**Background**

We build equipment for pressure die-casting foundries and sell it through dealers. Their customers still lift hot castings from the die by hand, or with single-purpose extractors. They want a six-axis industrial robot arm on its own pedestal. It must take a casting out of the die, show it to sensors and set it on a conveyor.

**Goals**

- Carry 12 kg, gripper included, with a reach of 1.65 m from the turning axis to the wrist centre.
- Bear 21.8 Nm on each of axes 4 and 5, and 10 Nm on axis 6.
- Bring the wrist centre 1.35 m out from the turning axis at 1.4 m above the floor, where many dies open.
- Serve stations all round the pedestal, with no dead sector.
- Move the first three axes at 175°/s, axes 4 and 5 at 360°/s and axis 6 at 500°/s.
- Bring switched air at 6 bar to the gripper, to open and close it.
- Let a fitter renew the arm's cables in the foundry without opening a room that holds oil or grease.

**Constraints**

- 400 a year.
- Pedestal within 750 × 750 mm; connectors may stand out behind, up to 700 mm from the turning axis.
- At most 500 kg with pedestal.
- Supply from our separate control cabinet: 400 V, 3.4 kW, and 24 V.
- Tool face to ISO 9409-1-40-4-M6; safety to ISO 10218-1.
- Every axis holds its load without power, and can be freed by hand control.
- Dust and release-agent spray; metal surfaces reach 60 °C.
- We have machining, gear cutting, sheet-metal work, welding, moulding, painting and assembly. Regular suppliers cover castings, forgings, extrusions, heat treatment, rubber, electronics and drives.

**Design reasoning**

**What the casting asks of the arm**

The wrist loads limit how far the payload's centre may lie from each axis: 12 kg × 9.81 × 0.185 m = 21.8 Nm about axis 5, and 12 × 9.81 × 0.085 m = 10 Nm about axis 6. With the arm level and stretched, I estimate 930 Nm about axis 2 and 270 Nm about axis 3. Emergency stops count as 2.5 times the static load.

**1. Reach, and why the pedestal is 350 mm high**

The shoulder stands 150 mm ahead of axis 1 and 445 mm above the feet. The lower arm is 700 mm long. The forearm passes 115 mm above the elbow and runs 795 mm to the wrist centre. Stretched, that gives 150 + 700 + √(115² + 795²) = 1,653 mm.

Bolted to the floor, the arm would reach only 1,311 mm out at 1.4 m height. The pedestal lifts the shoulder to 795 mm, and the same arm reaches 1,526 mm there. It also gives access to the base from below, through a 404 mm hole.

**2. A hollow turning axis**

The motors' cables must pass from the standing base to the turning frame. A motor in line with axis 1 would block the middle, so it stands 144 mm behind. It drives through 38 and 106 teeth of module 2 and a hollow 36.75:1 cycloidal reducer, 102.5:1 in all. A steel tube with 54 mm bushes keeps cables and oil apart.

The reducer has no main bearing. A crossed roller bearing of 160 × 220 × 25 mm carries the robot. The worst tilt is estimated at 3.8 kNm and still to be tested.

**3. A full turn needs a stop that gives way**

A fixed stop pin with a 20 mm tip, meeting a peg of about 23 mm at 200 mm radius, would cost about 12° of the turn. The pin therefore swings 13° either way, and axis 1 keeps its ±180°.

At peak torque the peg presses with 2,200 Nm / 0.2 m = 11 kN. The 15 × 38 mm section at the pin's knee then sees 11,000 N × 102 mm / 3,610 mm³ = 311 MPa, under the 355 MPa yield of S355. A crash bends the pin, which is then renewed. Whether pin and buffers stop the loaded arm from full speed, as ISO 10218-1 asks, must still be worked out. Axes 2 and 3 end on polyurethane buffers with steel cores.

**4. Shoulder and elbow: motors in line, arm at the side**

| Axis | Motor × ratio × efficiency | Rated | Static need |
|---|---|---|---|
| 1 | 9 Nm × 102.5 × 0.8 | 735 Nm | no weight to hold |
| 2 | 9 Nm × 156 × 0.8 | 1,120 Nm | about 930 Nm |
| 3 | 3.2 Nm × 161 × 0.8 | 410 Nm | about 270 Nm |

A forked lower arm would need a second bearing at each joint, just where the motors lie. A single arm at the side leaves them free. But some 70 kg then hangs 0.16 m beside it and twists it with about 110 Nm. So the arm is a hollow box of ductile iron with 9 mm walls.

**5. Wrist motors behind the elbow**

Motors in the wrist would be 60 mm square and 148 mm long, in a forearm only 86 mm across at its neck. They would also need cables through axis 4. Instead, three 400 W motors sit in the arm housing. Axis 4 turns the forearm through 17:85 and 12:120 teeth, 50:1. Two shafts, one inside the other, run through the forearm to axes 5 and 6. No wire passes axis 4, which may turn ±400°.

At an emergency stop, payload and wrist bend the forearm's neck with 2.5 × 92 = 230 Nm. Taken as a round 86 mm tube with a 70 mm room, it sees 230,000 / 35,000 mm³ = 6.6 MPa. Stiffness and a castable wall set this section, not strength.

At the wrist, spur gears feed two hypoid sets of 30:1, and a mitre pair turns the flange. The set of axis 5 also bears the reaction of axis 6: 24 + 12 = 36 Nm rated, against 40 Nm for a 68 mm wheel. That rating is an estimate.

**6. Heat, oil and spray**

Arm housing, gear case and wrist housing are aluminium A356, to keep weight off the elbow. The forearm's 110 mm bearing sits 0.06 mm tight in the gear case. At 60 °C the aluminium outgrows the steel by 110 × 9.5·10⁻⁶ × 40 = 0.042 mm, which leaves 0.018 mm of grip at nominal sizes. The tolerances of ring and bore must be set to keep it. Lip seals keep grease at the gears in any pose. The joints round oil and grease have O-rings or sealant. A hood covers the connectors.

**7. Cables outside, hoses on a boom**

Motors fill axes 2 and 3, so the harness runs along the lower arm's outer face under rubber-lined clamps. It is exposed, but easy to reach. Inside axis 1 the cores hang free for 500 mm, so half a turn twists them by 360° per metre.

Air and the valves' cable climb in a separate conduit to a valve terminal on the elbow. Two hoses run on along a square-tube boom toward the gripper.

**Making 400 a year**

- **Sand casting:** base, frame, lower arm, forearm and tilt body in ductile iron; the three housings and the large motors' flanges and caps in A356. Cores form the rooms, walls have draft, and 3 mm of stock stands on most machined faces.
- **Laser and brake:** pedestal, hood, valve box and covers. The pedestal's 30 mm top is plasma-cut, thick enough to thread for the M16 foot screws.
- **Extrusion:** the finned shells of motors 1 and 2, which hold bought stators and rotors. Bought brakes and resolvers stand under the caps.
- **Turning and grinding:** shafts, hubs and spacers. Rings that clamp bearings are ground to the measured parts.
- **Gears:** 16MnCr5, hobbed and case-hardened, then ground on the flanks by an outside gear grinder.
- **Moulding:** the elbow's PC-ABS cover, with 3 mm walls. Steel sleeves take the screws' clamping force.
- **Bought:** reducers, small motors, hypoid and mitre sets, bearings, seals, connectors and valves. Makers must still agree screw patterns and shaft ends.

**Assembly and service**

1. Build both large motors on the bench.
2. Fit centre wheel, reducer 1 and main bearing to the frame, then reducer 2 and the motors.
3. Screw the frame to the base from below; fit the cable tube.
4. Build gear case, forearm and wrist as one unit; join it to the arm housing.
5. Hang the lower arm, then the upper arm.
6. Lay the harness, then close base cover, motor caps, connector plate and elbow cover.
7. Bolt the robot to the welded pedestal; add valve box, conduit, hood and panel.
8. Fill, run in and calibrate at the zero marks.

For a new harness, the fitter opens hood, connector plate, pedestal panel, base cover, motor caps and elbow cover. Oil and grease rooms stay shut.

**Check against the brief**

- **12 kg at 1.65 m:** reach met, 1,653 mm. Axes 2 and 3 hold the estimated loads; the wrist is subject to the next line.
- **Wrist loads:** axis 4 met, 58 Nm rated. Axes 5 and 6 offer 24 and 12 Nm; to be tested, since the hypoid rating is unconfirmed. Emergency stops ask 2.5 × 21.8 = 54.5 and 2.5 × 10 = 25 Nm, above their peaks of 48 and 20 Nm: this needs gentler stops or stronger gears before release.
- **1.35 m out at 1.4 m height:** met, 1,526 mm.
- **No dead sector:** axis 1 turns ±180°. Whether the air conduit's free 960 mm loop follows the whole turn is to be tested.
- **Speed:** met on axis 1, where 175°/s takes 2,990 of the motor's 5,000 rpm. Axes 2 to 6 to be tested: lifting the stretched arm at 175°/s takes 930 × 3.05 / 0.8 = 3.5 kW from axis 2's 2.8 kW motor, and the whole supply is rated 3.4 kW. The motor passes its continuous rating only within 38° of level, for 76 / 175 = 0.4 s, and gives 930 / (156 × 0.8) = 7.5 of its rated 9 Nm, at 4,550 of 5,000 rpm. Motor 3 needs 4,700 rpm, and combined wrist moves add up at motors 5 and 6, so the controller must cap them at the motors' top speed.
- **Air:** two switched hoses end above the wrist. Their last stretch depends on the gripper, and is to be tested over the wrist's turns.
- **Cable renewal:** met, as the covers named above close only dry rooms.
- **Floor space:** met, 657 × 670 mm with the conduit clip; the hood ends 595 mm behind axis 1.
- **Mass:** to be tested on the scales; 402 kg budgeted, but up to 470 kg on a rough sum of the pieces.
- **3.4 kW:** missed in the lift above, at 3.5 kW before the losses of motor and drive. The cabinet must buffer such peaks, or the buyer allow more power. Also to be tested over a real cycle, since the motors add up to 7.8 kW.
- **Tool face:** met, with four M6 on a 40 mm circle, a 25 mm recess and a 6 mm dowel hole.
- **Holding without power:** met. The brakes hold 15 × 156 = 2,340 Nm on axis 2, 4 × 161 = 644 Nm on axis 3, 1.3 × 50 = 65 Nm on axis 4 and 1.3 × 57.4 = 75 Nm on axes 5 and 6. A button frees one chosen brake.
- **ISO 10218-1, spray and 60 °C:** to be tested, after a risk assessment and sums for the mechanical stops, the stop circuit's performance level and the motors' derating.
- **400 a year:** routes chosen, not costed.

Weak spots that remain:

- The wrist pinions' thrust bearings last an estimated 8,000 h at top speed and rated torque; the buyer must say whether that is enough.
- The spur gears' small play needs flanks ground after hardening. We have no machine for it, so these gears depend on a gear grinder, who is still to be chosen.
- Buffers and stop pin are renewed after a crash.

design.py (build123d, millimetres) builds the pieces and their assembly, and ends with product, the parts list, where each made piece names the folder of its shop programs. Its other words: bodies: what moves as one, the first standing still; joins: how the copies of a body hold; joints: a tree, each at 0 in the pose drawn; holds_by: the pair that keeps a setting, or hand, or load; stops: copies that meet at the end of a range; couples: gears, screws, belts and cables; followers: pushed along until they touch; order: each copy with the way it comes from, and how far; show: about six seconds of the product at work; stands: false if it is held, hung or bolted down; mounted: what a wall, door or bench holds; pushed: stays until it is moved on; yearly: how many are made in a year; spec: the ratings, loads, sizes and flows of such a product; drives: what moves each axis; tools: tool points with their payload; harnesses: wires and cables with their ends, holds and runs, cut to length. Part 1 of 5:

FILE: design.py
"""Six-axis foundry robot, 12 kg at 1.65 m, on its pedestal and dressed for taking castings out of a die."""

import math
from bisect import bisect
from collections import namedtuple
from functools import cache
from itertools import accumulate

from build123d import *


# ---------------------------------------------------------------- words of the size tables

# A machined feature: the side that it is cut from, the level of its mouth, and its places on that side.
Cut = namedtuple("Cut", "kind side level size depth spots cored pitch turn along", defaults=(0, 0, 0, None))
Reducer = namedtuple("Reducer", "carrier body flange flange_from flange_to length bore case_spots carrier_spots carrier_screw sun planet")
Servo = namedtuple("Servo", "square length spigot circle hole flange shaft")
Gear = namedtuple("Gear", "teeth face outer bore module shift", defaults=((), 1, 0))
PITCH = {3: 0.5, 4: 0.7, 5: 0.8, 6: 1.0, 8: 1.25, 10: 1.5, 12: 1.75, 16: 2.0}
CENTRE = [(0, 0)]
STOCK = 3  # on the machined faces of castings
EDGE = 0.5  # lead-in of seats and shaft ends
TIGHT = 0.04  # a press fit's oversize
SNUG = 0.02  # the same for thin hubs and bought motors' shafts, where the hub is warmed or the shank chilled
SHRUNK = 0.08  # of a stator, which drops into its heated shell
FIT = 0.01  # of a bearing ring on its shaft and in its housing; a ring that no press can reach slides in with as much play
WARM_FIT = 0.06  # of a large ring in aluminium, which is warmed to take it and still grips at 70 C
CUP_FIT = 0.03  # R6, the seat of a drawn needle cup in light metal
NIP = 0.02  # by which a clamped bearing ring stands proud of its seat, once a shoulder or spacer is ground to the ring's measured width
END_FLOAT, LONG_FLOAT = 0.15, 0.5  # of a short and a long shaft between its bearings
CORD, FACE_CORD, SQUEEZED = 1.5, 3, 0.8  # O-rings round spigots and on faces, and the share of a seal's thickness that is left when fitted
DECK_SEAL, CARRIER_SEAL = 112, 72  # bores of the O-rings inside the carriers' screws: axis 1, and axes 2 and 3
PLAY, CLOSE = 0.05, 0.02  # a spigot's undersize, and that of a ground one which centres a gear or bearing
DOWEL, SLOT_PLAY = (6, 14), 1  # the dowels between housings, and the room at each end of a dowel's slot
BACKLASH, MITRE_BACKLASH = 0.015, 0.005  # of one gear, in modules: spur flanks are ground after hardening, and the mitre gears are lapped and shimmed


def polar(radius, angle, about=(0, 0)):
    return about[0] + radius * math.cos(math.radians(angle)), about[1] + radius * math.sin(math.radians(angle))


def ring(count, circle, first=0, about=(0, 0)):
    return [polar(circle / 2, first + k * 360 / count, about) for k in range(count)]


def corners(u, v, about=(0, 0)):
    return [(about[0] + a * u, about[1] + b * v) for a, b in ((1, 1), (-1, 1), (-1, -1), (1, -1))]


def shifted(spots, about):
    return [(u + about[0], v + about[1]) for u, v in spots]


def both_sides(half):
    """An outline that is symmetric about its first axis."""
    return [*half, *[(p[0], -p[1], *p[2:]) for p in reversed(half)]]


def steps(start, *rows):
    """The steps of a turned piece, each given by its diameter (two for a cone) and its end."""
    return [(d, a, b) for (d, b), a in zip(rows, [start, *(end for _, end in rows)])]


def tip(teeth, module=1, shift=0):
    return module * (teeth + 2 + 2 * shift)


def faced(side, level, width, height, middle=(0, 0), stock=STOCK, turn=0):
    return Cut("face", side, level + stock * int(side[0] + "1"), (width, height), stock, [middle], turn=turn)


def spotfaced(side, level, d, spots=CENTRE, cored=0, stock=STOCK):
    return Cut("pocket", side, level + stock * int(side[0] + "1"), d, stock, spots, cored)


def pocket(side, level, d, depth, spots=CENTRE, cored=0):
    return Cut("pocket", side, level, d, depth, spots, cored)


def seat(side, level, d, depth, spots=CENTRE, cored=0):
    return Cut("seat", side, level, d, depth, spots, cored)


def bored(side, level, d, depth, cored):
    """A seat without a chamfer, at the foot of one that is little wider."""
    return Cut("bore", side, level, d, depth, CENTRE, cored)


def sealed_seat(side, level, d, depth, spots=CENTRE, cored=0):
    """A spigot's seat, with the room for its O-ring in the mouth."""
    return seat(side, level, d, depth, spots, cored), ring_room(side, level, d, spots)


def ring_room(side, level, d, spots):
    return seat(side, level, d + 2 * SQUEEZED * CORD, 1.2 * CORD, spots, d)


def face_ring_room(side, level, spots=CENTRE, cored=0, bore=CARRIER_SEAL):
    return pocket(side, level, bore + 2 * FACE_CORD, SQUEEZED * FACE_CORD, spots, cored)


def drilled(side, level, d, depth, spots=CENTRE):
    return Cut("drill", side, level, d, depth, spots)


def reamed(side, level, d, depth, spots=CENTRE, turn=0):
    return Cut("ream", side, level, d, depth, spots, turn=turn)


def dowelled(side, level, depth, spots, d=DOWEL[0]):
    """The first dowel's hole is reamed. The second's is a slot that points at the first, so it clocks the piece and leaves their distance free."""
    along = [(b - a) / math.dist(*spots) for a, b in zip(*spots)]
    return reamed(side, level, d, depth, spots[:1]), Cut("slot", side, level, d, depth, spots[1:], along=along)


def zero_mark(side, level, spot, turn=0):
    """The marks on the two links of a joint lie in one plane with its axis at zero, where the pins of a setting gauge enter both"""
    return reamed(side, level, 4, 6, [spot], turn)


def tapped(side, level, d, depth, spots=CENTRE, pitch=0, turn=0):
    return Cut("tap", side, level, d, depth, spots, 0, pitch or PITCH[d], turn)


# ---------------------------------------------------------------- axes
# Each link's sizes stand in its own frame: x forward, y to the left, z up.

PEDESTAL_HEIGHT = 350
SHOULDER = (150, 445)  # axis 2, ahead of axis 1 and above the feet
ARM_LENGTH = 700
ELBOW_OFFSET = 115
FOREARM_LENGTH = 795
FLANGE_REACH = 85
POSE = (90, 37, -22, 0, 0, 0)
RANGES = ((-180, 180), (-95, 155), (-180, 75), (-400, 400), (-120, 120), (-400, 400))  # kept by the controller, which also keeps the arm off the pedestal

# ---------------------------------------------------------------- reducers and gearing

GROUP_ANGLES = [90 + way * (25 + 17 * k) for way in (1, -1) for k in range(6)]  # two groups of six screws
REDUCER_1 = Reducer(176, 199, 254, 19, 40, 62, 70.2, ring(14, 236, 90), ring(12, 140, 15), 10, 102, 44)
REDUCER_2 = Reducer(178, 202, 238, 28, 53, 88, 44, ring(16, 220, 11.25), [polar(75, a) for a in GROUP_ANGLES], 12, 36, 60)
REDUCER_3 = Reducer(130, 150, 183, 24, 44, 56, 32, ring(16, 168, 11.25), [polar(54, a) for a in GROUP_ANGLES], 8, 28, 44)
CARRIER_THREAD, O_RING, O_RING_GROOVE, O_RING_LEVEL = 20, 3, 2.5, 8
RATIO_1, RATIO_2, RATIO_3, HYPOID_RATIO = 36.75, 156, 161, 30
MODULE_1, PINION_1_TEETH, WHEEL_1_TEETH = 2, 38, 106
MODULE, PINION_TEETH, WHEEL_TEETH = 1, 17, 85  # first stage of axes 4, 5 and 6
LAYSHAFT_TEETH, WHEEL_4_TEETH, SHIFT_4 = 12, 120, 0.35
CENTRE_TEETH, SIDE_TEETH = 68, 26
MITRE_MODULE, MITRE_TEETH, MITRE_FACE, MITRE_BORE, MITRE_HUB, MITRE_BACK, MITRE_PIN = 2, 20, 9, 15, 28, 29, 24
BEARINGS = {"6805": (25, 37, 7), "6816": (80, 100, 10), "6900": (10, 22, 6), "6905": (25, 42, 9), "6200": (10, 30, 9), "6204": (20, 47, 14), "6205": (25, 52, 15),
            "7001": (12, 28, 8), "7201": (12, 32, 10), "7906": (30, 47, 9), "71914": (70, 100, 16), "71916": (80, 110, 16), "16025": (160, 220, 25)}
NEEDLE_BEARING = (14, 20, 12)  # HK 1412

# ---------------------------------------------------------------- base

BASE_DECK, BASE_CEILING, BASE_RELIEF = 140, 116, 8
BASE_DRUM = [(0, -STOCK), (211, -STOCK), (208, 108, 14), (188, 134, 14), (104, 138), (100, BASE_DECK + 2 * STOCK), (0, BASE_DECK + 2 * STOCK)]
BASE_ROOM = [(0, -STOCK), (186, -STOCK), (184, BASE_CEILING, 25), (92, BASE_CEILING + 2), (88, BASE_CEILING - STOCK), (32, BASE_CEILING - STOCK), (32, 160), (0, 160)]
FOOT_ANGLES, FOOT_HEIGHT = (0, 120, 240), 38
FOOT_OUTLINE = both_sides([(170, -82), (222, -52), (285, -37)])
FOOT_CHEEKS = [(30, 272, 38, 60), (137, 200, 38, 46)]  # height, reach, half width outside and at the drum
FOOT_POCKET = both_sides([(199, -26), (320, -26)])
FOOT_BOLTS = [polar(r, a) for a in FOOT_ANGLES for r in (222, 252)]
DECK_RIB_SPAN, DECK_RIB_OFFSET, DECK_RIB_WIDTH = (131, 190), 32, 15
DECK_RIBS = {0: 145, 60: 160, 120: 145, 240: 145, 300: 160}  # pairs of ribs: angle and height
TAIL_END, TAIL_FRONT, TAIL_HALF, TAIL_TOP = -385, -178, 168, 193  # the connector housing under the hood
TAIL_WINDOW, TAIL_MIDDLE = (280, 136), 98
PLATE_SCREWS = [*corners(152, 60, (0, TAIL_MIDDLE)), (0, TAIL_MIDDLE + 79), (0, TAIL_MIDDLE - 79)]
HOOD_SCREWS = corners(22, 150, (-247, 0))
BUTTON_SPOT, BUTTON_SIZE = (-243, 108), (54, 10)
BASE_CLAMP_SPOT, BASE_CLAMP_LEVEL = (-160, 0), 62  # a post under the deck
CLAMP_PITCH, BASE_CLAMP_PITCH, CLAMP_WIDTH, CLAMP_EAR = 50, 56, 20, 8
BASE_CLAMP_SCREWS = ring(2, BASE_CLAMP_PITCH, 90, BASE_CLAMP_SPOT)
BASE_COVER_D, BASE_COVER_SCREWS = 398, ring(5, 387)
EARTH_SPOT, EARTH_LEVEL, EARTH_LUG, LOCK_WASHER = (-122, 48), -345, 1, 0.7  # the earth screw clamps a ring lug on a bare boss that faces the window
DRAIN_SPOT, OIL_WAY = polar(49, 60), polar(44, 60)  # axis 1 drains through its carrier, the bearing hub and the deck
MAIN_SEAL = (175, 200, 10)  # on the bearing hub's foot, which is also its spigot in the deck
# The stop pin of axis 1 stands in the front foot's niche. The frame's peg tips it either way until its knee meets the niche's wall, with axis 1 at 183 degrees.
# It bears the drive's 11 kN
STOP_LEVEL, STOP_PIVOT, STOP_SWING = 187, (0, 62), 13
STOP_LENGTH, STOP_KNEE, STOP_WIDTH, STOP_TIP, STOP_THICKNESS, STOP_EYE = 156, 40, 38, 20, 15, 24
STOP_WALL, STOP_WALL_LEAN = polar(STOP_WIDTH / 2, -STOP_SWING, polar(STOP_KNEE, 90 - STOP_SWING, STOP_PIVOT)), 9
STOP_SPRING, WAVE_ROOM = (25, 31, 0.4), 2  # a wave washer keeps the pin where it is left
STOP_AXLE_STEPS = steps(-40, (20 + TIGHT, 0), (STOP_EYE - 0.3, WAVE_ROOM + STOP_THICKNESS), (30, WAVE_ROOM + STOP_THICKNESS + 3))
MARK_1_ANGLE, TAIL_HOLE = 35, (-250, 45)
BASE_CUTS = [
    spotfaced("-Z", 0, 156, [polar(248, a) for a in FOOT_ANGLES]),
    spotfaced("-Z", BASE_CEILING, 186, cored=64),
    seat("-Z", BASE_CEILING, 70, 26, cored=64),
    drilled("-Z", BASE_CEILING, 11, 26, REDUCER_1.carrier_spots),
    tapped("-Z", BASE_CEILING, 12, 12, [DRAIN_SPOT], 1.5),
    drilled("-Z", BASE_CEILING, 10.5, BASE_DECK - BASE_CEILING, [DRAIN_SPOT]),
    faced("-Z", BASE_CLAMP_LEVEL, 28, 80, BASE_CLAMP_SPOT),
    tapped("-Z", BASE_CLAMP_LEVEL, 6, 14, BASE_CLAMP_SCREWS),
    faced("+Z", TAIL_TOP, 220, 344, (-283, 0)),
    spotfaced("+Z", BASE_DECK + 3, 210, cored=64),
    seat("+Z", BASE_DECK + 3, MAIN_SEAL[0], 3, cored=64),
    face_ring_room("+Z", BASE_DECK, cored=64, bore=DECK_SEAL),
    spotfaced("+Z", FOOT_HEIGHT, 32, FOOT_BOLTS),
    drilled("+Z", FOOT_HEIGHT, 17.5, FOOT_HEIGHT, FOOT_BOLTS),
    tapped("+Z", TAIL_TOP, 8, 16, HOOD_SCREWS),
    tapped("+Z", TAIL_TOP, 6, 9, [TAIL_HOLE]),
    spotfaced("+X", STOP_LEVEL, STOP_WIDTH + 4, [STOP_PIVOT], stock=20),
    reamed("+X", STOP_LEVEL, 20, 42, [STOP_PIVOT]),
    zero_mark("+X", 209, (0, 80), MARK_1_ANGLE),
    tapped("-Z", BASE_RELIEF, 5, 10, BASE_COVER_SCREWS),
    tapped("+Z", TAIL_TOP, 20, 28, [BUTTON_SPOT], 1.5),
    faced("-X", TAIL_END, 344, 204, (0, 96)),
    tapped("-X", TAIL_END, 6, 14, PLATE_SCREWS),
    spotfaced("-X", EARTH_LEVEL, 30, [EARTH_SPOT], stock=2),
    tapped("-X", EARTH_LEVEL, 6, 12, [EARTH_SPOT]),
]
TUBE_STEPS, TUBE_BORE = steps(-6, (75, 0), (70 + TIGHT, 24), (70 - PLAY, 186)), steps(-6, (62, 186))
BUSH_STEPS, BUSH_BORE = steps(-16, (TUBE_BORE[0][0] + 2 * TIGHT, 0), (68, 6)), steps(-16, (54, -4), ((54, 57), 3), ((57, 63), 6))  # a bell mouth in each end of the tube

# connector plate and measuring board; the plate's x is the base's y, and it faces into the base
PLATE_SIZE, PLATE_THICKNESS, GASKET_SHEET = (324, 174), 5, 1
GASKET = SQUEEZED * GASKET_SHEET
POWER_SPOT, POWER_WINDOW, SIGNAL_SPOT, INSERT_BACK = (-100, 0), (35, 83), (-42, -42), 12
POWER_SCREWS = corners(16, 51.5, POWER_SPOT)  # heavy-duty housing, size 16 B
BOARD_SIZE, BOARD_THICKNESS, BOARD_SPOT, BOARD_STANDOFF = (130, 100), 1.6, (62, 0), 10
BOARD_HOLES = corners(60, 45)
BATTERY_SPOT, BATTERY_SIZE = (-42, 22), (32, 54, 17)
BATTERY_SCREWS = ring(2, 66, 90, BATTERY_SPOT)
PLATE_EARTH_SPOT, EARTH_CONTACTS, EARTH_CONTACT_TOP = (-70, 28), ring(2, 74, -90), INSERT_BACK + 5  # the insert's two leading earth contacts also bond its housing
CONNECTOR_PLATE_CUTS = [tapped("+Z", PLATE_THICKNESS, 4, PLATE_THICKNESS, POWER_SCREWS + BATTERY_SCREWS), tapped("+Z", PLATE_THICKNESS, 6, PLATE_THICKNESS, [PLATE_EARTH_SPOT]),
                        tapped("+Z", PLATE_THICKNESS, 3, PLATE_THICKNESS, shifted(BOARD_HOLES, BOARD_SPOT))]

# ---------------------------------------------------------------- pedestal and hood

TOP_THICKNESS, TOP_CHAMFER, PEDESTAL_SHIFT = 30, 1, -32  # the robot stands toward the machine's side of its pedestal
TOP_OUTLINE = [(x, y + PEDESTAL_SHIFT, r) for x, y, r in both_sides([(-345, -313, 28), (290, -313, 4), (290, -273, 12), (312, -238, 30)])]
CONDUIT_ROOT, TOP_EDGE = (200, -TOP_THICKNESS / 2), TOP_OUTLINE[-1][1]  # the conduit rises through a clip on the far edge
SERVICE_HOLE = BASE_COVER_D + 6  # the base's cover and cable clamp are reached through the pedestal
WALL_SPAN, WALL_HALF, WALL_THICKNESS, WALL_BEND = (-328, 262), 300, 6, 8
WALL_HEIGHT = PEDESTAL_HEIGHT - TOP_THICKNESS
DOOR_WINDOW = (480, 220)
SOLE_THICKNESS, SOLE_WINDOW, ANCHOR_SPOTS = 12, (420, 430), corners(250, 255)
PANEL_SIZE, SHEET = (596, 312), 2
PANEL_SCREWS = corners(266, 136)
GROMMET_SPOT, GROMMET_HOLE = (-61, 52), 46
DOOR_FRAME_CUTS = [tapped("+Z", WALL_THICKNESS, 6, WALL_THICKNESS, PANEL_SCREWS)]
TOP_HOLES = [(135, -170), (157, -190)]
TOP_CUTS = [tapped("+Z", 0, 16, TOP_THICKNESS, FOOT_BOLTS), tapped("+Z", 0, 10, 18, TOP_HOLES), tapped("+Y", TOP_EDGE, 6, 16, [CONDUIT_ROOT])]
HOOD_SPAN, HOOD_HALF, HOOD_HEIGHT, HOOD_NOTCH = (-595, -213), 183, 188, (-276, 139)

# ---------------------------------------------------------------- frame

# A crossed roller bearing carries the robot; reducer 1 stands on its hub and only turns it. The worst tilt, 3800 Nm, loads it with 45 kN of its static 135.
# The carrier clamps the split inner ring, whose seat on the hub is ground shorter than it; the case clamps the outer one through a ring that is ground to nip it
MAIN_BORE, MAIN_D, MAIN_WIDTH = BEARINGS["16025"]
RING_LEVEL, MAIN_LEVEL, FRAME_FOOT, CASE_1_SCREW_LEVEL = 144, 155, 200, 152
REDUCER_1_LEVEL, CARRIER_SPIGOT, CASE_SETBACK = MAIN_LEVEL + MAIN_WIDTH, 120, 4
RING_TOP, CASE_1_SEAT = REDUCER_1_LEVEL + REDUCER_1.flange_from, REDUCER_1_LEVEL + REDUCER_1.flange_to
MAIN_HUB_STEPS = steps(BASE_DECK, (MAIN_SEAL[0] - 3 * PLAY, MAIN_LEVEL), (MAIN_BORE + FIT, REDUCER_1_LEVEL - NIP), (CARRIER_SPIGOT - CLOSE, REDUCER_1_LEVEL + 5))
MAIN_HUB_BORE, MAIN_HUB_CUTS = steps(BASE_DECK, (100, REDUCER_1_LEVEL + 5)), [drilled("-Z", BASE_DECK, 11, REDUCER_1_LEVEL - BASE_DECK, REDUCER_1.carrier_spots)]
NIP_STEPS, NIP_BORE = steps(0, (MAIN_D - 4 * PLAY, CASE_SETBACK)), steps(0, (MAIN_SEAL[1], CASE_SETBACK))
RING_STEPS = steps(RING_LEVEL, ((228, 254), CASE_1_SCREW_LEVEL), ((254, 274), 194), (274, RING_TOP))
RING_BORE = steps(RING_LEVEL, (MAIN_SEAL[1], MAIN_LEVEL), (MAIN_D - FIT, RING_TOP - 1.2 * CORD), (MAIN_D + 2 * SQUEEZED * CORD, RING_TOP))
RING_PLUG, RING_PLUG_LEVEL = (0, MAIN_LEVEL + MAIN_WIDTH / 2), 128  # grease goes in here, to the groove in the bearing's outer ring
RING_CUTS = [
    pocket("-Z", RING_LEVEL, 15, CASE_1_SCREW_LEVEL - RING_LEVEL, REDUCER_1.case_spots),
    drilled("-Z", CASE_1_SCREW_LEVEL, 9, RING_TOP - CASE_1_SCREW_LEVEL, REDUCER_1.case_spots),
    spotfaced("+X", RING_PLUG_LEVEL, 14, [RING_PLUG], stock=5),
    tapped("+X", RING_PLUG_LEVEL, 8, 10, [RING_PLUG], 1),
    drilled("+X", RING_PLUG_LEVEL, 4, 19, [RING_PLUG]),
]
FRAME_DRUM = [(0, FRAME_FOOT - STOCK), (139, FRAME_FOOT - STOCK), (139, 266), (136, 269), (128, 291, 22), (76, 308), (0, 312)]
GEAR_ROOM = [(0, 190), (125, 190), (125, CASE_1_SEAT - STOCK), (107, CASE_1_SEAT - STOCK), (107, 226), (110.5, 230), (110.5, 281, 3), (62, 281), (60, 277), (38, 277), (38, 325), (0, 325)]
MOTOR_1_SPOT, MOTOR_1_LEVEL = (-MODULE_1 * (PINION_1_TEETH + WHEEL_1_TEETH) / 2, 0), 322
WHEEL_1_LEVEL, SUN_BEARINGS = 258, (280, REDUCER_1_LEVEL + REDUCER_1.length - 10)  # the centre wheel is shut in between a bearing in the frame and one in the carrier
MOTOR_1_PLINTH = [(-210, 244), (-78, 244), (-78, MOTOR_1_LEVEL + 20), (-210, MOTOR_1_LEVEL + 20)]
PINION_ROOM = [(0, 254), (45, 254, 3), (45, 296), (52, 304), (52, 335), (0, 335)]
PEG_LUG = [(-217, 229), (-183, 229), (-178, 262), (-213, 285)]
STOP_PEG, STOP_PEG_SPOT = [(0, FRAME_FOOT + 1), (10, FRAME_FOOT + 1, 1.5), (14, 235), (0, 235)], (-200, 0)  # cast on the lug, and long enough to stay on a bent stop pin
# the neck from the drum to axis 2: height, rear and front, right and left, fullness, parting
NECK = [(226, 20, 132, -48, 48, 3, 0), (250, -30, 182, -68, 66, 3, 0), (275, -66, 216, -76, 76, 3.5, 0), (310, -68, 238, -78, 76, 3.5, 0), (355, -62, 246, -78, 72, 3.5, 0),
        (400, -52, 246, -78, 56, 3.5, 0), (450, -26, 244, -77, 26, 3.5, 0), (500, 16, 236, -74, 10, 3.5, 0), (535, 80, 210, -66, 6, 3.5, 0)]
NECK_ROOM = [(306, -48, 110, -58, 58, 3, 0), (355, -48, 110, -62, 58, 3, 0), (400, -38, 100, -62, 40, 3, 0), (445, -10, 90, -58, 10, 3, 0)]
CHIN_ROOM = [(146, 264), (196, 282), (222, 328), (122, 314)]
FRAME_FACE, MOTOR_2_LEVEL = -85, 10
SHOULDER_HUB = [(0, FRAME_FACE - STOCK), (123, FRAME_FACE - STOCK), (126, 0), (123, 9, 8), (107, 15, 6), (104, 40, 3), (0, 40)]
SHOULDER_RECESS = [(0, MOTOR_2_LEVEL + STOCK), (96, MOTOR_2_LEVEL + STOCK, 2), (99, 95), (0, 95)]
SHOULDER_ROOM = [(0, -95), (98, -95), (98, -14, 10), (52, -14), (52, 20), (0, 20)]
SHOULDER_POCKET = [polar(116, 125, SHOULDER), polar(116, 157, SHOULDER), polar(170, 155, SHOULDER), polar(170, 127, SHOULDER)]
DUCT_LEVELS = [(-30, 0, [(-46, 420), (30, 400), (30, 468), (-36, 462)]), (30, 0, [(-43, 396), (30, 380), (30, 450), (-30, 442)]), (69, 0, [(-16, 366), (24, 360), (24, 408), (-8, 404)])]
NECK_RIB, RIGHT_RIB, NECK_BOSS = [(-30, 285), (-14, 285), (-8, 396), (-24, 396)], [(-52, 285), (-26, 285), (-10, 425), (-32, 425)], (8, 376)
CROWN_LUG = [(108, 545), (196, 545), (192, 586), (114, 586)]
LIFT_SPOT, LIFT_LEVEL = (126, -58), 583  # a screw blanks the thread for a lifting eye
REAR_STOP_ANGLE = 216
SHOULDER_STOP = [(-20, 285), (62, 262), (118, 240), (118, 292), *[polar(r, REAR_STOP_ANGLE, SHOULDER) for r in (165, 210)]]  # it meets the buffers at -98 and 162 degrees
CABLE_WINDOW, CABLE_WINDOW_SIZE, CABLE_WINDOW_LEVEL = (24, 368), 48, 74
FRAME_PLUGS = [(66, (-122, 284)), (140, (30, 238)), (MOTOR_2_LEVEL, polar(81, 100, SHOULDER)), (MOTOR_2_LEVEL, polar(84, 270, SHOULDER))]  # level and place of each oil plug; the last drains axis 2
FRAME_CLAMP_SPOT, FRAME_CLAMP_LEVEL = (10, 268), -143
FRAME_CLAMP_SCREWS = ring(2, CLAMP_PITCH, 90, FRAME_CLAMP_SPOT)
CLIP_SPACER = (6.4, 10, 25)  # on the clamp's lower screw; its clip carries the conduit over the stop pin
TIES, TIE_LEVEL = [(50, 252, 0), (134, 259, 24)], 139  # the twin clips on the drum: turn from the left side, height, and rise
MOTOR_SPIGOT, MOTOR_BOLTS = 110, ring(4, 130, 45)  # IEC 60072 flange F130
FRAME_CUTS = [
    spotfaced("-Z", FRAME_FOOT, 310, cored=250),
    pocket("-Z", FRAME_FOOT, REDUCER_1.flange + 2, CASE_1_SEAT - FRAME_FOOT, cored=214),
    *sealed_seat("-Z", CASE_1_SEAT, MAIN_D, 11, cored=214),
    spotfaced("-Z", SUN_BEARINGS[0], 126, cored=76),
    seat("-Z", SUN_BEARINGS[0], 100 + FIT, 10 + END_FLOAT, cored=76),
    pocket("-Z", SUN_BEARINGS[0] + 10, 92, 1, cored=76),
    seat("-Z", 291, 85, 8, cored=76),
    tapped("-Z", CASE_1_SEAT, 8, 24, REDUCER_1.case_spots),
    spotfaced("+Z", MOTOR_1_LEVEL, 153, [MOTOR_1_SPOT], cored=104),
    *sealed_seat("+Z", MOTOR_1_LEVEL, MOTOR_SPIGOT, 8, [MOTOR_1_SPOT], cored=104),
    tapped("+Z", MOTOR_1_LEVEL, 8, 18, shifted(MOTOR_BOLTS, MOTOR_1_SPOT)),
    spotfaced("+Z", LIFT_LEVEL, 20, [LIFT_SPOT]),
    tapped("+Z", LIFT_LEVEL, 12, 20, [LIFT_SPOT]),
    spotfaced("-Y", FRAME_FACE, 252, [SHOULDER], cored=196),
    seat("-Y", FRAME_FACE, REDUCER_2.body, 38, [SHOULDER], cored=196),
    tapped("-Y", FRAME_FACE, 8, 22, shifted(REDUCER_2.case_spots, SHOULDER)),
    spotfaced("-Y", FRAME_CLAMP_LEVEL, 80, [FRAME_CLAMP_SPOT]),
    tapped("-Y", FRAME_CLAMP_LEVEL, 6, 16, FRAME_CLAMP_SCREWS),
    spotfaced("+Y", MOTOR_2_LEVEL, 186, [SHOULDER], cored=104),
    *sealed_seat("+Y", MOTOR_2_LEVEL, MOTOR_SPIGOT, 8, [SHOULDER], cored=104),
    tapped("+Y", MOTOR_2_LEVEL, 8, 14, shifted(MOTOR_BOLTS, SHOULDER)),
    *[spotfaced("+Y", level, 20, [spot]) for level, spot in FRAME_PLUGS[:2]],
    *[tapped("+Y", level, 12, 12, [spot], 1.5) for level, spot in FRAME_PLUGS],
    *[drilled("+Y", level, 10.5, 40, [spot]) for level, spot in FRAME_PLUGS],
]
DRUM_CUTS = [*[tapped("+Y", TIE_LEVEL, 6, 12, [(0, height)], turn=angle) for angle, height, _ in TIES],
             zero_mark("+X", TIE_LEVEL, (0, 208), MARK_1_ANGLE), zero_mark("+X", SHOULDER[0] + 124, (-72, SHOULDER[1]))]
SUN_STEPS, SUN_BORE = steps(-26, (80 + FIT, -16), (85, -14), (REDUCER_1.sun, 0), (85 + TIGHT, 22), (80 + FIT, 31)), steps(-26, (73, 31))
WHEEL_1 = Gear(WHEEL_1_TEETH, 18, steps(0, (tip(WHEEL_1_TEETH, MODULE_1), 18)), steps(0, (85, 18)), MODULE_1)
PINION_1 = Gear(PINION_1_TEETH, 20, steps(0, (tip(PINION_1_TEETH, MODULE_1), 20), (44, 32)), steps(0, (24, 32)), MODULE_1)

# ---------------------------------------------------------------- motors 1 and 2; z runs from the flange's face to the cap

MOTOR_HALF, MOTOR_FLANGE, SHELL_END, MOTOR_LENGTH = 62, 14, 205, 275
FLANGE_OUTLINE, CAP_OUTLINE = (both_sides([(-MOTOR_HALF, -flat), (-flat, -MOTOR_HALF), (flat, -MOTOR_HALF), (MOTOR_HALF, -flat)]) for flat in (44, 39))
SHELL_HALF, SHELL_FLUTE, FIN_COUNT, FIN_PITCH, FIN_GAP, FIN_DEPTH = 61, 38, 10, 7, 3.5, 4
SHELL_LENGTH, CAP_HEIGHT = SHELL_END - MOTOR_FLANGE, MOTOR_LENGTH - SHELL_END
TIE_SCREWS, FLANGE_NOTCHES = corners(29, 53.5), corners(29, 60) + corners(60, 29)  # a lever in the notches lifts the motor off its spigot
STATOR_D, STATOR_BORE, STACK, WINDING, WINDING_D = 100, 58, (50, 160), 16, 91
SHELL_BORE, SHELL_HOLE = 95, 94  # the shoulder that the stack stops on, and the extrusion's hole
# The rear bearing is clamped between shield and brake and sets the brake's air gap; the front one slides against a wave spring, which preloads both with 155 N
FRONT_BEARING_LEVEL, WAVE_SPRING = 9, (44, 51, 0.5, 4)
SHIELD_D, SHIELD_THICKNESS, SHIELD_SEAT = 106, 23, 47 - SNUG
PILOT = 3  # the brake's spigot enters the bearing's seat, and the resolver's the brake's back, so the resolver runs within 0.05 of true
BRAKE_D, BRAKE_HEIGHT, BRAKE_SCREWS = 76, 28, ring(3, 66, 60)
RESOLVER_D, RESOLVER_HEIGHT, RESOLVER_SCREWS = 37, 20, ring(2, 46, 90)  # size 15
LEAD_SPOT = polar(43, -120)  # where the winding's leads pass the shield
STATOR_SOCKET, BRAKE_SOCKET, RESOLVER_SOCKET = (-12, -33, SHELL_END + 45), (-30, -13, BRAKE_HEIGHT + 8), (20, 13, 14)  # the middles of their mouths
GLAND_SPOTS, GLAND_LEVEL = [(-13, 42), (13, 42)], 64
MOTOR_FLANGE_CUTS = [
    spotfaced("+Z", MOTOR_FLANGE, 170, cored=-(SHELL_BORE - PLAY), stock=14),
    spotfaced("+Z", 25, 104),
    seat("+Z", 25, 52 + FIT, 25 - FRONT_BEARING_LEVEL + WAVE_ROOM),
    seat("+Z", FRONT_BEARING_LEVEL - WAVE_ROOM, 40, 7),
    pocket("+Z", 0, 32, 5),
    drilled("+Z", MOTOR_FLANGE, 9, MOTOR_FLANGE + STOCK, MOTOR_BOLTS),
    drilled("+Z", MOTOR_FLANGE, 5.5, MOTOR_FLANGE + STOCK, TIE_SCREWS),
    spotfaced("-Z", 0, 170, cored=-(MOTOR_SPIGOT - 2 * PLAY), stock=7),
    spotfaced("-Z", -4, 114, cored=30),
    pocket("-Z", 0, 10, 6, TIE_SCREWS + FLANGE_NOTCHES),
]
SHELL_CUTS = [
    faced("-Z", 0, 126, 126, stock=1),
    tapped("-Z", 0, 5, 14, TIE_SCREWS),
    faced("+Z", SHELL_LENGTH, 126, 126, stock=1),
    seat("+Z", SHELL_LENGTH, SHIELD_D, SHIELD_THICKNESS, cored=SHELL_HOLE),
    seat("+Z", SHELL_LENGTH - SHIELD_THICKNESS, STATOR_D, SHELL_END - SHIELD_THICKNESS - STACK[0], cored=SHELL_HOLE),
    bored("+Z", STACK[0] - MOTOR_FLANGE, SHELL_BORE, STACK[0] - MOTOR_FLANGE + 1, SHELL_HOLE),
    tapped("+Z", SHELL_LENGTH, 5, 16, TIE_SCREWS),
]
# The stator is wetted with heat-conducting epoxy, which cures in the shell at 150 C and fills the gap that it has then: the joint stays tight up to that heat,
# and the peak torque shears it with 0.02 MPa. Its keyway goes in along this screw's tip, which clocks it
STATOR_SCREW_SPOT = (0, sum(STACK) / 2 - MOTOR_FLANGE)
STATOR_SCREW_CUTS = [tapped("-Y", -SHELL_HALF, 6, 12, [STATOR_SCREW_SPOT])]
CAP_STEP = (-38, 9)  # the cap is lower along the side away from its glands
CAP_CUTS = [
    faced("-Z", 0, 128, 128),
    spotfaced("+Z", CAP_HEIGHT - 2, 10, TIE_SCREWS),
    drilled("+Z", CAP_HEIGHT - 2, 6, CAP_HEIGHT - 2, TIE_SCREWS),
    spotfaced("+X", GLAND_LEVEL, 56, [(0, GLAND_SPOTS[0][1])]),
    tapped("+X", GLAND_LEVEL, 16, 20, GLAND_SPOTS, 1.5),
]
SHIELD_STEPS, SHIELD_BORE = steps(0, (SHIELD_D + TIGHT, SHIELD_THICKNESS)), steps(0, (41, SHIELD_THICKNESS - PILOT - 14), (SHIELD_SEAT, SHIELD_THICKNESS))
SHIELD_CUTS = [tapped("+Z", SHIELD_THICKNESS, 4, 9, BRAKE_SCREWS), drilled("+Z", SHIELD_THICKNESS, 10, SHIELD_THICKNESS, [LEAD_SPOT])]
SEAL_TRACK = 24.9  # the front bearing passes over it without touching
MOTOR_SHAFT_STEPS = steps(-64, (24 + TIGHT, -32), (SEAL_TRACK, FRONT_BEARING_LEVEL - 1), (25 + FIT, FRONT_BEARING_LEVEL + 15), (32, 178),
                          (26, SHELL_END - PILOT - 14), (20 + FIT, SHELL_END - PILOT - 0.5), (18, 233), (12, 253))

# ---------------------------------------------------------------- lower arm

ARM_PARTING, ARM_WALL = -172, 9
ARM_SEAT_2, ARM_SEAT_3 = FRAME_FACE - REDUCER_2.flange_to, -152
ARM_TOP = (0, ARM_LENGTH)
# height, half width, inner face, outer face
ARM_SECTIONS = [(0, 101, -116, -205), (200, 92, -116, -212), (545, 75, -116, -210), (ARM_LENGTH, 71, -116, -191)]
ARM_BEVELS = ((36, 28), (22, 16))  # across and deep, on the inner and the outer side
ARM_HUB_2 = [(0, -206), (92, -206, 8), (104, -196, 8), (106, ARM_PARTING), (104, -132), (0, -132)]
ARM_HUB_3 = [(0, -200), (26, -200, 6), (34, -195), (76, -193, 6), (78, ARM_PARTING), (77, -146), (0, -146)]
ARM_RELIEF_2 = [(0, -138), (124, -138, 8), (150, -110), (0, -110)]
ARM_RELIEF_3 = [(0, -152), (97, -152, 6), (104, -110), (0, -110)]
SCOOP_2, SCOOP_3 = (75, 32, -171), (54, 26, -171)  # radius, width and floor of the screws' pockets
ARM_ROOM_SPAN = (112, 585)
ARM_WINDOWS = [("+Y", 435, 48, 80), ("-Y", 405, 44, 90), ("-Y", 235, 44, 90)]  # side, height, width, length
ARM_EYE, ARM_THROAT = (640, 56, 28), corners(22, 12, (0, -174))  # the eye opens into the arm's hollow
ARM_BOSSES = [(50, 412), (-50, 412), (52, 218), (-52, 218), (-30, 565), (-54, 118)]
BUFFERS_2, BUFFERS_3, BUFFER_LEVEL = [(-68, 174), (68, 174)], [(-50, 580), (50, 580)], -115
BUFFER_STUD, BUFFER_BOSS_END = (16, 24), -156  # the lugs strike the buffers from the side, so each has a steel core that is one piece with its stud
ARM_PLUGS = [(-198, (0, 0)), (-188, ARM_TOP)]
ARM_CLAMPS, ARM_CLAMP_LEVEL = [(26, 128), (22, 515)], -214
ARM_CLAMP_SCREWS = [spot for place in ARM_CLAMPS for spot in ring(2, CLAMP_PITCH, 0, place)]
ARM_CLIPS = [(-34, 160), (-38, 330), (-40, 478)]  # the conduit's clips
ARM_HOLES, ARM_HOLE_LEVEL = [(37, 174), (21, 462)], -211.5
GATE_PAD = (0, -107)  # what is left of the gate
ARM_CUTS = [
    faced("+Y", ARM_PARTING - 1, 30, 20, (0, GATE_PAD[1] - 10), 20),
    spotfaced("+Y", ARM_SEAT_2 + 3, 214),
    seat("+Y", ARM_SEAT_2 + 3, REDUCER_2.carrier, 3),
    spotfaced("+Y", ARM_SEAT_3 + 3, 160, [ARM_TOP]),
    seat("+Y", ARM_SEAT_3 + 3, REDUCER_3.carrier, 3, [ARM_TOP]),
    face_ring_room("+Y", ARM_SEAT_2),
    face_ring_room("+Y", ARM_SEAT_3, [ARM_TOP]),
    spotfaced("+Y", BUFFER_LEVEL, 44, BUFFERS_2 + BUFFERS_3),
    tapped("+Y", BUFFER_LEVEL, BUFFER_STUD[0], BUFFER_STUD[1] + 1, BUFFERS_2 + BUFFERS_3),
    spotfaced("-Y", SCOOP_2[2], 20, REDUCER_2.carrier_spots),
    drilled("-Y", SCOOP_2[2], 13.5, ARM_SEAT_2 - SCOOP_2[2], REDUCER_2.carrier_spots),
    spotfaced("-Y", SCOOP_3[2], 15, shifted(REDUCER_3.carrier_spots, ARM_TOP)),
    drilled("-Y", SCOOP_3[2], 9, ARM_SEAT_3 - SCOOP_3[2], shifted(REDUCER_3.carrier_spots, ARM_TOP)),
    *[spotfaced("-Y", level, 20, [spot], stock=13) for level, spot in ARM_PLUGS],
    *[tapped("-Y", level, 12, 12, [spot], 1.5) for level, spot in ARM_PLUGS],
    *[drilled("-Y", level, 10.5, 60, [spot]) for level, spot in ARM_PLUGS],
    spotfaced("-Y", ARM_CLAMP_LEVEL, 76, ARM_CLAMPS),
    spotfaced("-Y", ARM_CLAMP_LEVEL, 30, ARM_CLIPS),
    tapped("-Y", ARM_CLAMP_LEVEL, 6, 14, ARM_CLAMP_SCREWS + ARM_CLIPS),
    tapped("-Y", ARM_HOLE_LEVEL, 8, ARM_WALL + 2, ARM_HOLES),
    zero_mark("+X", 105, (-146, 0)),
    zero_mark("+X", 78, (-160, ARM_LENGTH)),
]

# ---------------------------------------------------------------- arm housing, cover and gear case

HOUSING_FRONT, HOUSING_RIGHT, HOUSING_LEFT, HOUSING_TOP, HOUSING_CHIN = 118, -78, 103, 222, -18
HOUSING_WALL, COVER_WALL = 7, 3
HOUSING_FACE, MOTOR_3_LEVEL = ARM_SEAT_3 + REDUCER_3.flange_to, -36
# side outlines, and the levels across at which they are drawn in
HOUSING_CROWN = [(150, HOUSING_CHIN), (150, HOUSING_TOP), (-86, HOUSING_TOP), (-105, 136), (-109, 70), (-80, HOUSING_CHIN)]
HOUSING_PARTING = -36
CROWN_LEVELS = [(HOUSING_RIGHT, 8), (-70, 1), (HOUSING_PARTING, 0), (86, 2.6), (HOUSING_LEFT, 17)]
LOBE_ROOT = [(-107, 51), (-107, -52), (-63, -102), (56, -102), (100, -54), (100, 51)]
LOBE_KNEE = [(-95, 48.5), (-95, -51), (-51, -93), (93, -93), (127, -47), (127, 48.5)]
LOBE_TIP = [(-88, 47), (-88, -50), (-44, -88), (24, -88), (58, -42), (58, 47)]
LOBE_LEVELS = [(HOUSING_RIGHT + 2, 4, LOBE_ROOT), (HOUSING_PARTING, 0, LOBE_ROOT), (96, 0, LOBE_KNEE), (178, 0, LOBE_TIP), (190, 11, LOBE_TIP)]
ELBOW_HUB = [(0, HOUSING_FACE - STOCK), (95, HOUSING_FACE - STOCK), (96.5, -72), (0, -72)]
ELBOW_WELL = [(0, -90), (92, -90), (88, -62, 6), (64, -60), (60, MOTOR_3_LEVEL + STOCK), (0, MOTOR_3_LEVEL + STOCK)]
ELBOW_ROOM = [(0, -118), (72, -118), (72, -70, 5), (54, -70), (52, MOTOR_3_LEVEL - 9, 5), (32, MOTOR_3_LEVEL - 9), (32, MOTOR_3_LEVEL + 11), (0, MOTOR_3_LEVEL + 11)]
ELBOW_STOP = [polar(92, 19), polar(146, 21), polar(146, 50), polar(92, 54)]  # it meets the buffers at 79 and -187 degrees
ELBOW_LUG = [(-92, -58), (-92, -100), (-30, -103), (-30, -80)]
ELBOW_LEDGE, ELBOW_BOSS, ELBOW_BOSS_LEVEL = corners(9, 5, (-97, 18)), (-101, -30), -82
SEAM_ANGLE, SEAM_LEVEL = 38, 27  # the cover parts on a plane that is turned from the left side toward the rear
COVER_SCREWS = [(-82, 196), (-100, 86), (-97, -26), (121, 186), (-15, -86), (55, -82), (147, 8)]
FOAM_SHEET, FOAM = 3, 2  # the cover's self-adhesive gasket of closed-cell EPDM, free and fitted
COVER_SLEEVE, COVER_WASHER = (5.3, 7, 7), (5.3, 10, 1)  # the screws clamp steel sleeves, which set the gasket's squeeze
COVER_FLOOR, SCALLOP_D, COVER_ROUND = SEAM_LEVEL + COVER_SLEEVE[2], 19, COVER_WALL / 2
OPEN_SCALLOPS = dict(zip(COVER_SCREWS[-2:], (90, 0)))  # the two recesses in steep walls are grooves, open downward and forward
ELBOW_DRAIN, ELBOW_DRAIN_LEVEL = (0, -87), -93
INLET_SPOT, INLET_CORE = (0, -58), 24  # the harness enters under the gear case
AXIS_4 = (0, ELBOW_OFFSET)
FIRST_STAGE, LAST_STAGE = MODULE * (PINION_TEETH + WHEEL_TEETH) / 2, MODULE * (LAYSHAFT_TEETH + WHEEL_4_TEETH) / 2
LAYSHAFT_ANGLE, MOTOR_ANGLES = -77, (38, 129, 51)
LAYSHAFT_SPOT = polar(LAST_STAGE, LAYSHAFT_ANGLE)
WRIST_MOTORS = [polar(FIRST_STAGE, a, about) for a, about in zip(MOTOR_ANGLES, (LAYSHAFT_SPOT, (0, 0), (0, 0)))]
SERVO_3, SERVO_WRIST = Servo(80, 186, 70, 90, 6.6, 8, 19), Servo(60, 148, 50, 70, 4.5, 7, 15)
MOTOR_3_SCREWS = ring(4, SERVO_3.circle, 45)
SERVO_SOCKETS = {"Mini-Fit 2x3": -10, "Micro-Fit 2x4": 11}
MOTOR_PLATE_OUTLINE = [(-40, 83), (-69, 71), (-69, -38), (-28, -119), (52, -119), (89, -66), (89, 24), (67, 72), (40, 83)]  # about axis 4
MOTOR_PLATE_THICKNESS = 10
MOTOR_PLATE_SCREWS, MOTOR_PLATE_DOWELS = [(-52, -55), (-22, -109), (50, -108), (71, 44), (-22, 76)], [(-42, -76), (79, 8)]
WRIST_MOTOR_SCREWS = [spot for place in WRIST_MOTORS for spot in ring(4, SERVO_WRIST.circle, 45, place)]
MOTOR_PLATE_CUTS = [
    seat("+Z", MOTOR_PLATE_THICKNESS, SERVO_WRIST.spigot, MOTOR_PLATE_THICKNESS + 1, WRIST_MOTORS, cored=46),
    seat("+Z", MOTOR_PLATE_THICKNESS, 22 + FIT, 6 + END_FLOAT, [LAYSHAFT_SPOT, (0, 0)]),
    pocket("+Z", MOTOR_PLATE_THICKNESS - 6, 18, 1, [LAYSHAFT_SPOT, (0, 0)]),
    drilled("+Z", MOTOR_PLATE_THICKNESS, 5.5, MOTOR_PLATE_THICKNESS, MOTOR_PLATE_SCREWS),
    *dowelled("+Z", MOTOR_PLATE_THICKNESS, MOTOR_PLATE_THICKNESS, MOTOR_PLATE_DOWELS),
    ring_room("-Z", 0, SERVO_WRIST.spigot, WRIST_MOTORS),
    tapped("-Z", 0, 4, 6.2, WRIST_MOTOR_SCREWS),
]
CASE_SCREWS, CASE_DOWELS = [(-60, 91), (74, 89), (-58, -112), (82, -108)], [(10, 96), (-64, -80)]
BRACKET_SCREWS, BRACKET_LEVEL = [(-44, 122), (92, 190), (-44, 162)], HOUSING_RIGHT - 1

HOUSING_CUTS = [
    spotfaced("-Y", HOUSING_FACE, 196, cored=144),
    seat("-Y", HOUSING_FACE, REDUCER_3.body, 16, cored=144),
    tapped("-Y", HOUSING_FACE, 8, 22, REDUCER_3.case_spots),
    spotfaced("-Y", BRACKET_LEVEL, 30, BRACKET_SCREWS),
    tapped("-Y", BRACKET_LEVEL, 8, 14, BRACKET_SCREWS),
    spotfaced("+Y", MOTOR_3_LEVEL, 112, cored=64),
    *sealed_seat("+Y", MOTOR_3_LEVEL, SERVO_3.spigot, 5, cored=64),
    tapped("+Y", MOTOR_3_LEVEL, 6, 14, MOTOR_3_SCREWS),
    faced("+X", HOUSING_FRONT, 250, 316, (12, 68)),
    tapped("+X", HOUSING_FRONT, 8, 20, shifted(CASE_SCREWS, AXIS_4)),
    *dowelled("+X", HOUSING_FRONT, 9, shifted(CASE_DOWELS, AXIS_4)),
    pocket("+X", HOUSING_FRONT, 30.5, 64, [INLET_SPOT]),
    tapped("+X", HOUSING_FRONT, 32, 14, [INLET_SPOT], 1.5),
    spotfaced("-Z", ELBOW_DRAIN_LEVEL, 20, [ELBOW_DRAIN], stock=4),
    tapped("-Z", ELBOW_DRAIN_LEVEL, 12, 12, [ELBOW_DRAIN], 1.5),
    drilled("-Z", ELBOW_DRAIN_LEVEL, 10.5, 24, [ELBOW_DRAIN]),
    faced("+Y", SEAM_LEVEL, 290, 340, (15, 60), turn=SEAM_ANGLE),
    tapped("+Y", SEAM_LEVEL, 5, 12, COVER_SCREWS, turn=SEAM_ANGLE),
]
HOUSING_HOLES = [zero_mark("+X", 96, (-98, 0)), tapped("-Y", ELBOW_BOSS_LEVEL, 5, 6, [ELBOW_BOSS])]
CASE_OUTLINE = [(HOUSING_RIGHT, HOUSING_CHIN - ELBOW_OFFSET), (88, HOUSING_CHIN - ELBOW_OFFSET), (HOUSING_LEFT, -116), (HOUSING_LEFT, 90), (86, 105), (HOUSING_RIGHT, 106)]
CASE_FRONT, NOSE_END, GEAR_FLOOR = 170, 336, 173
NOSE = [(0, 150), (75, 150), (71, 312, 20), (62, NOSE_END + STOCK), (0, NOSE_END + STOCK)]
NOSE_ROOM = [(0, 105), (64, 105), (64, GEAR_FLOOR), (42, GEAR_FLOOR), (42, 210), (62, 221, 6), (60, 282, 6), (49, 292), (49, 350), (0, 350)]
# The forearm's angular-contact bearings stand back to back. Wheel 4 clamps a ring behind them, which is ground, once the outer rings are in, to give 1 kN of preload
REAR_BEARING, FRONT_BEARING, PRELOAD_RING, CASE_SCREW_LEVEL = 179, 304, 3, 156
PRELOAD_STEPS, PRELOAD_BORE = steps(0, (79, PRELOAD_RING)), steps(0, (70 + 4 * PLAY, PRELOAD_RING))
CASE_PLUGS = [(145, 40), (145, -68)]  # grease in and out
# Three seals keep that grease at the gears in any pose: round the forearm, round the hollow shaft, and between the two shafts.
# A fourth, on the hollow shaft's front end, keeps the wrist's grease out of the forearm
NECK_SEAL, SHAFT_SEAL, CENTRE_SEAL, NECK_SEAL_FLOOR = (75, 90, 8), (27, 37, 7), (14, 24, 7), 207
CASE_CUTS = [
    faced("-X", HOUSING_FRONT, 190, 250, (12, -13)),
    seat("-X", GEAR_FLOOR, 100 - WARM_FIT, REAR_BEARING + 16 - GEAR_FLOOR, cored=84),
    seat("-X", REAR_BEARING + 16, NECK_SEAL[1], NECK_SEAL_FLOOR - REAR_BEARING - 16, cored=84),
    seat("-X", GEAR_FLOOR, 22 - FIT, 7, [LAYSHAFT_SPOT]),
    pocket("-X", GEAR_FLOOR + 7, 18, 1, [LAYSHAFT_SPOT]),
    tapped("-X", HOUSING_FRONT, 5, 12, MOTOR_PLATE_SCREWS),
    reamed("-X", HOUSING_FRONT, DOWEL[0], 8, MOTOR_PLATE_DOWELS + CASE_DOWELS),
    drilled("-X", HOUSING_FRONT, 9, CASE_SCREW_LEVEL - HOUSING_FRONT, CASE_SCREWS),
    spotfaced("+X", CASE_SCREW_LEVEL, 16, CASE_SCREWS),
    spotfaced("+X", NOSE_END, 134, cored=98),
    seat("+X", NOSE_END, 115, 13, cored=98),
    seat("+X", NOSE_END - 13, 110 - WARM_FIT, NOSE_END - 13 - FRONT_BEARING, cored=98),
    spotfaced("+Y", HOUSING_LEFT - 4, 20, CASE_PLUGS, stock=4),
    tapped("+Y", HOUSING_LEFT - 4, 12, 12, CASE_PLUGS, 1.5),
    drilled("+Y", HOUSING_LEFT - 4, 10.5, 72, CASE_PLUGS),
]
CASE_MARKS = [zero_mark("-Z", -72, (296, 0))]

# gears of axes 4 to 6: where each wheel's rear face lies along axis 4
WHEEL_FACE, WHEEL_LEVELS = 9, (120, 144, 132)
WHEEL_4_LEVEL, WHEEL_4_FACE, WHEEL_4_SCREWS = 156, 14, ring(6, 57)
MOTOR_LEVEL = HOUSING_FRONT - MOTOR_PLATE_THICKNESS
PINION_SHANK, PINION_SEAT = 10, 8  # the shank goes into the motor's hollow shaft, which ends this far from the flange
PINION_PIN = -3.5  # a spring pin through shaft and shank
PINION_CUTS = [drilled("+X", SERVO_WRIST.shaft / 2, 2, SERVO_WRIST.shaft, [(0, PINION_PIN)])]
SHAFT_3_REACH, KEY_3, KEY_3_LEVEL = 33, (6, 6, 22), -20  # motor 3's sun has a key to DIN 6885 and an end screw
SUN_3_STEPS = steps(-60, (REDUCER_3.sun, -45), (23, -39), (34, -6))  # teeth on solid metal beyond the shaft's end, the cutter's run-out, and the hub


def plain_wheel(teeth, face, bore):
    return Gear(teeth, face, steps(0, (tip(teeth), face)), steps(0, (bore, face)))


def motor_pinion(axis):
    start = WHEEL_LEVELS[axis - 4] - 1 - MOTOR_LEVEL - PINION_SEAT
    return Gear(PINION_TEETH, WHEEL_FACE + 2, steps(-18, (PINION_SHANK + SNUG, 0), (13, start), (tip(PINION_TEETH), start + WHEEL_FACE + 2)))


FIRST_WHEEL = plain_wheel(WHEEL_TEETH, WHEEL_FACE, 12)
# the layshaft's front bearing lies behind wheel 4, so that journal slides in, wet with retaining compound
LAYSHAFT = Gear(LAYSHAFT_TEETH, 16, steps(-8, (10 + FIT, -2), (12 + TIGHT, WHEEL_FACE), (14, 22), (10.1, 35), (tip(LAYSHAFT_TEETH, shift=SHIFT_4), 51), (10 - CLOSE, 60)), shift=SHIFT_4)
WHEEL_4 = Gear(WHEEL_4_TEETH, WHEEL_4_FACE, steps(0, (tip(WHEEL_4_TEETH, shift=-SHIFT_4), WHEEL_4_FACE), (78, REAR_BEARING - PRELOAD_RING - WHEEL_4_LEVEL)),
               steps(0, (36, 16), (70 + PLAY, REAR_BEARING - PRELOAD_RING - WHEEL_4_LEVEL)), shift=-SHIFT_4)
WHEEL_4_CUTS = [drilled("-Z", 0, 6.6, 16, WHEEL_4_SCREWS), pocket("-Z", 0, 11, 7, WHEEL_4_SCREWS)]

# ---------------------------------------------------------------- forearm and wrist

FOREARM_REAR, WRIST_JOINT = WHEEL_4_LEVEL + 16, 630
FOREARM_JOURNAL = steps(FOREARM_REAR, (70 + FIT, REAR_BEARING + 17), ((73, NECK_SEAL[0]), REAR_BEARING + 20), (NECK_SEAL[0], NECK_SEAL_FLOOR + 2), (77, FRONT_BEARING - 2),
                        (80 + FIT, FRONT_BEARING + 16), (88, FRONT_BEARING + 18), (95, NOSE_END + 4))
# along axis 4: right and left, below and above, fullness, parting
FOREARM = [(NOSE_END + 6, -44, 44, -44, 44, 2.2, 0), (385, -43, 43, -43, 43, 3.2, 0), (470, -43, 43, -43, 43, 3.4, 0), (525, -45, 45, -44, 44, 3.4, 0),
           (555, -54, 54, -56, 56, 3.4, 0), (590, -64, 64, -61, 61, 3.4, 0), (WRIST_JOINT + STOCK, -66, 66, -62, 62, 3.4, 0)]
FOREARM_NECK, SEAL_DEPTH = 33, 18  # as cored at both ends, and where the seals stop behind the bearings
FOREARM_ROOM = [(0, 150), (FOREARM_NECK / 2, 150), (FOREARM_NECK / 2, 200), (29, 215, 10), (29, 345), (35, 375, 20), (35, 520), (40, 554, 10), (34, 574, 8),
                (FOREARM_NECK / 2, 582), (FOREARM_NECK / 2, 655), (0, 655)]
HYPOID_OFFSET, SIDE_DISTANCE = 18, MODULE * (CENTRE_TEETH + SIDE_TEETH) / 2
SIDE_ANGLE = math.degrees(math.asin(HYPOID_OFFSET / SIDE_DISTANCE))
SIDE_SPOTS = [polar(SIDE_DISTANCE, SIDE_ANGLE + 180), polar(SIDE_DISTANCE, SIDE_ANGLE)]  # axes 5 and 6
SPUR_FACE, SPUR_LEVELS, SPUR_FLOOR = 8, (608, 619), 604
SIDE_GEAR_LENGTH = SPUR_LEVELS[1] + SPUR_FACE - SPUR_LEVELS[0]  # one gear serves both axes, with its hub forward or back
CENTRE_GEAR_6, SIDE_GEAR = plain_wheel(CENTRE_TEETH, SPUR_FACE, 12), Gear(SIDE_TEETH, SPUR_FACE, steps(0, (tip(SIDE_TEETH), SPUR_FACE), (18, SIDE_GEAR_LENGTH)), steps(0, (11, SIDE_GEAR_LENGTH)))
# the hubs of the hollow shaft's two gears reach its bearings, and hold it along its axis
REAR_HUB, FRONT_HUB = FOREARM_REAR - WHEEL_LEVELS[1], SPUR_FLOOR + LONG_FLOAT - SPUR_LEVELS[0]
WHEEL_5 = Gear(WHEEL_TEETH, WHEEL_FACE, steps(0, (tip(WHEEL_TEETH), WHEEL_FACE), (30, REAR_HUB)), steps(0, (24, REAR_HUB)))
CENTRE_GEAR_5 = Gear(CENTRE_TEETH, SPUR_FACE, steps(FRONT_HUB, (30, 0), (tip(CENTRE_TEETH), SPUR_FACE)), steps(FRONT_HUB, (24, SPUR_FACE)))
WRIST_SCREWS, WRIST_SCREW_LEVEL, WRIST_DOWELS = corners(37, 46), 612, [(52, -20), (-52, 20)]
FOREARM_CUTS = [
    faced("+X", WRIST_JOINT, 136, 130),
    pocket("+X", WRIST_JOINT, 75, WRIST_JOINT - SPUR_FLOOR, cored=FOREARM_NECK),
    pocket("+X", WRIST_JOINT, 32, WRIST_JOINT - SPUR_FLOOR + 5, SIDE_SPOTS),
    seat("+X", SPUR_FLOOR, 42 - FIT, 9, cored=FOREARM_NECK),
    seat("+X", SPUR_FLOOR - 9, SHAFT_SEAL[1], SEAL_DEPTH - 9, cored=FOREARM_NECK),
    drilled("+X", WRIST_JOINT, 9, WRIST_JOINT - WRIST_SCREW_LEVEL, WRIST_SCREWS),
    reamed("+X", WRIST_JOINT, DOWEL[0], 8, WRIST_DOWELS),
    seat("-X", FOREARM_REAR, 42 - FIT, 9, cored=FOREARM_NECK),
    seat("-X", FOREARM_REAR + 9, SHAFT_SEAL[1], SEAL_DEPTH - 9, cored=FOREARM_NECK),
    tapped("-X", FOREARM_REAR, 6, 13, WHEEL_4_SCREWS),
]
FOREARM_MARKS = [zero_mark("-Z", -44, (362, 0))]
# the two drive shafts, measured along axis 4
HOLLOW_SHAFT_REAR = WHEEL_LEVELS[1] + CENTRE_SEAL[2]  # the seal between the shafts stops on it, in wheel 5's bore
HOLLOW_SHAFT_STEPS = steps(HOLLOW_SHAFT_REAR, (24 + TIGHT, FOREARM_REAR), (25 + FIT, FOREARM_REAR + 9), (SHAFT_SEAL[0], FOREARM_REAR + SEAL_DEPTH + 2), (28, SPUR_FLOOR - SEAL_DEPTH - 2),
                           (SHAFT_SEAL[0], SPUR_FLOOR - 9), (25 + FIT, SPUR_FLOOR + LONG_FLOAT), (24 + TIGHT, SPUR_LEVELS[0] + SPUR_FACE))
HOLLOW_SHAFT_BORE = steps(HOLLOW_SHAFT_REAR, (18, SPUR_LEVELS[0] + SPUR_FACE))
CENTRE_SHAFT_STEPS = steps(HOUSING_FRONT - 6, (10 + FIT, HOUSING_FRONT), (12 + TIGHT, WHEEL_LEVELS[2] + WHEEL_FACE), (CENTRE_SEAL[0], HOLLOW_SHAFT_REAR + 2), (15, SPUR_LEVELS[1]),
                           (12 + TIGHT, WRIST_JOINT), (10 + FIT, WRIST_JOINT + 9))

# the wrist's sizes count from its centre
WRIST_REAR = WRIST_JOINT - FOREARM_LENGTH
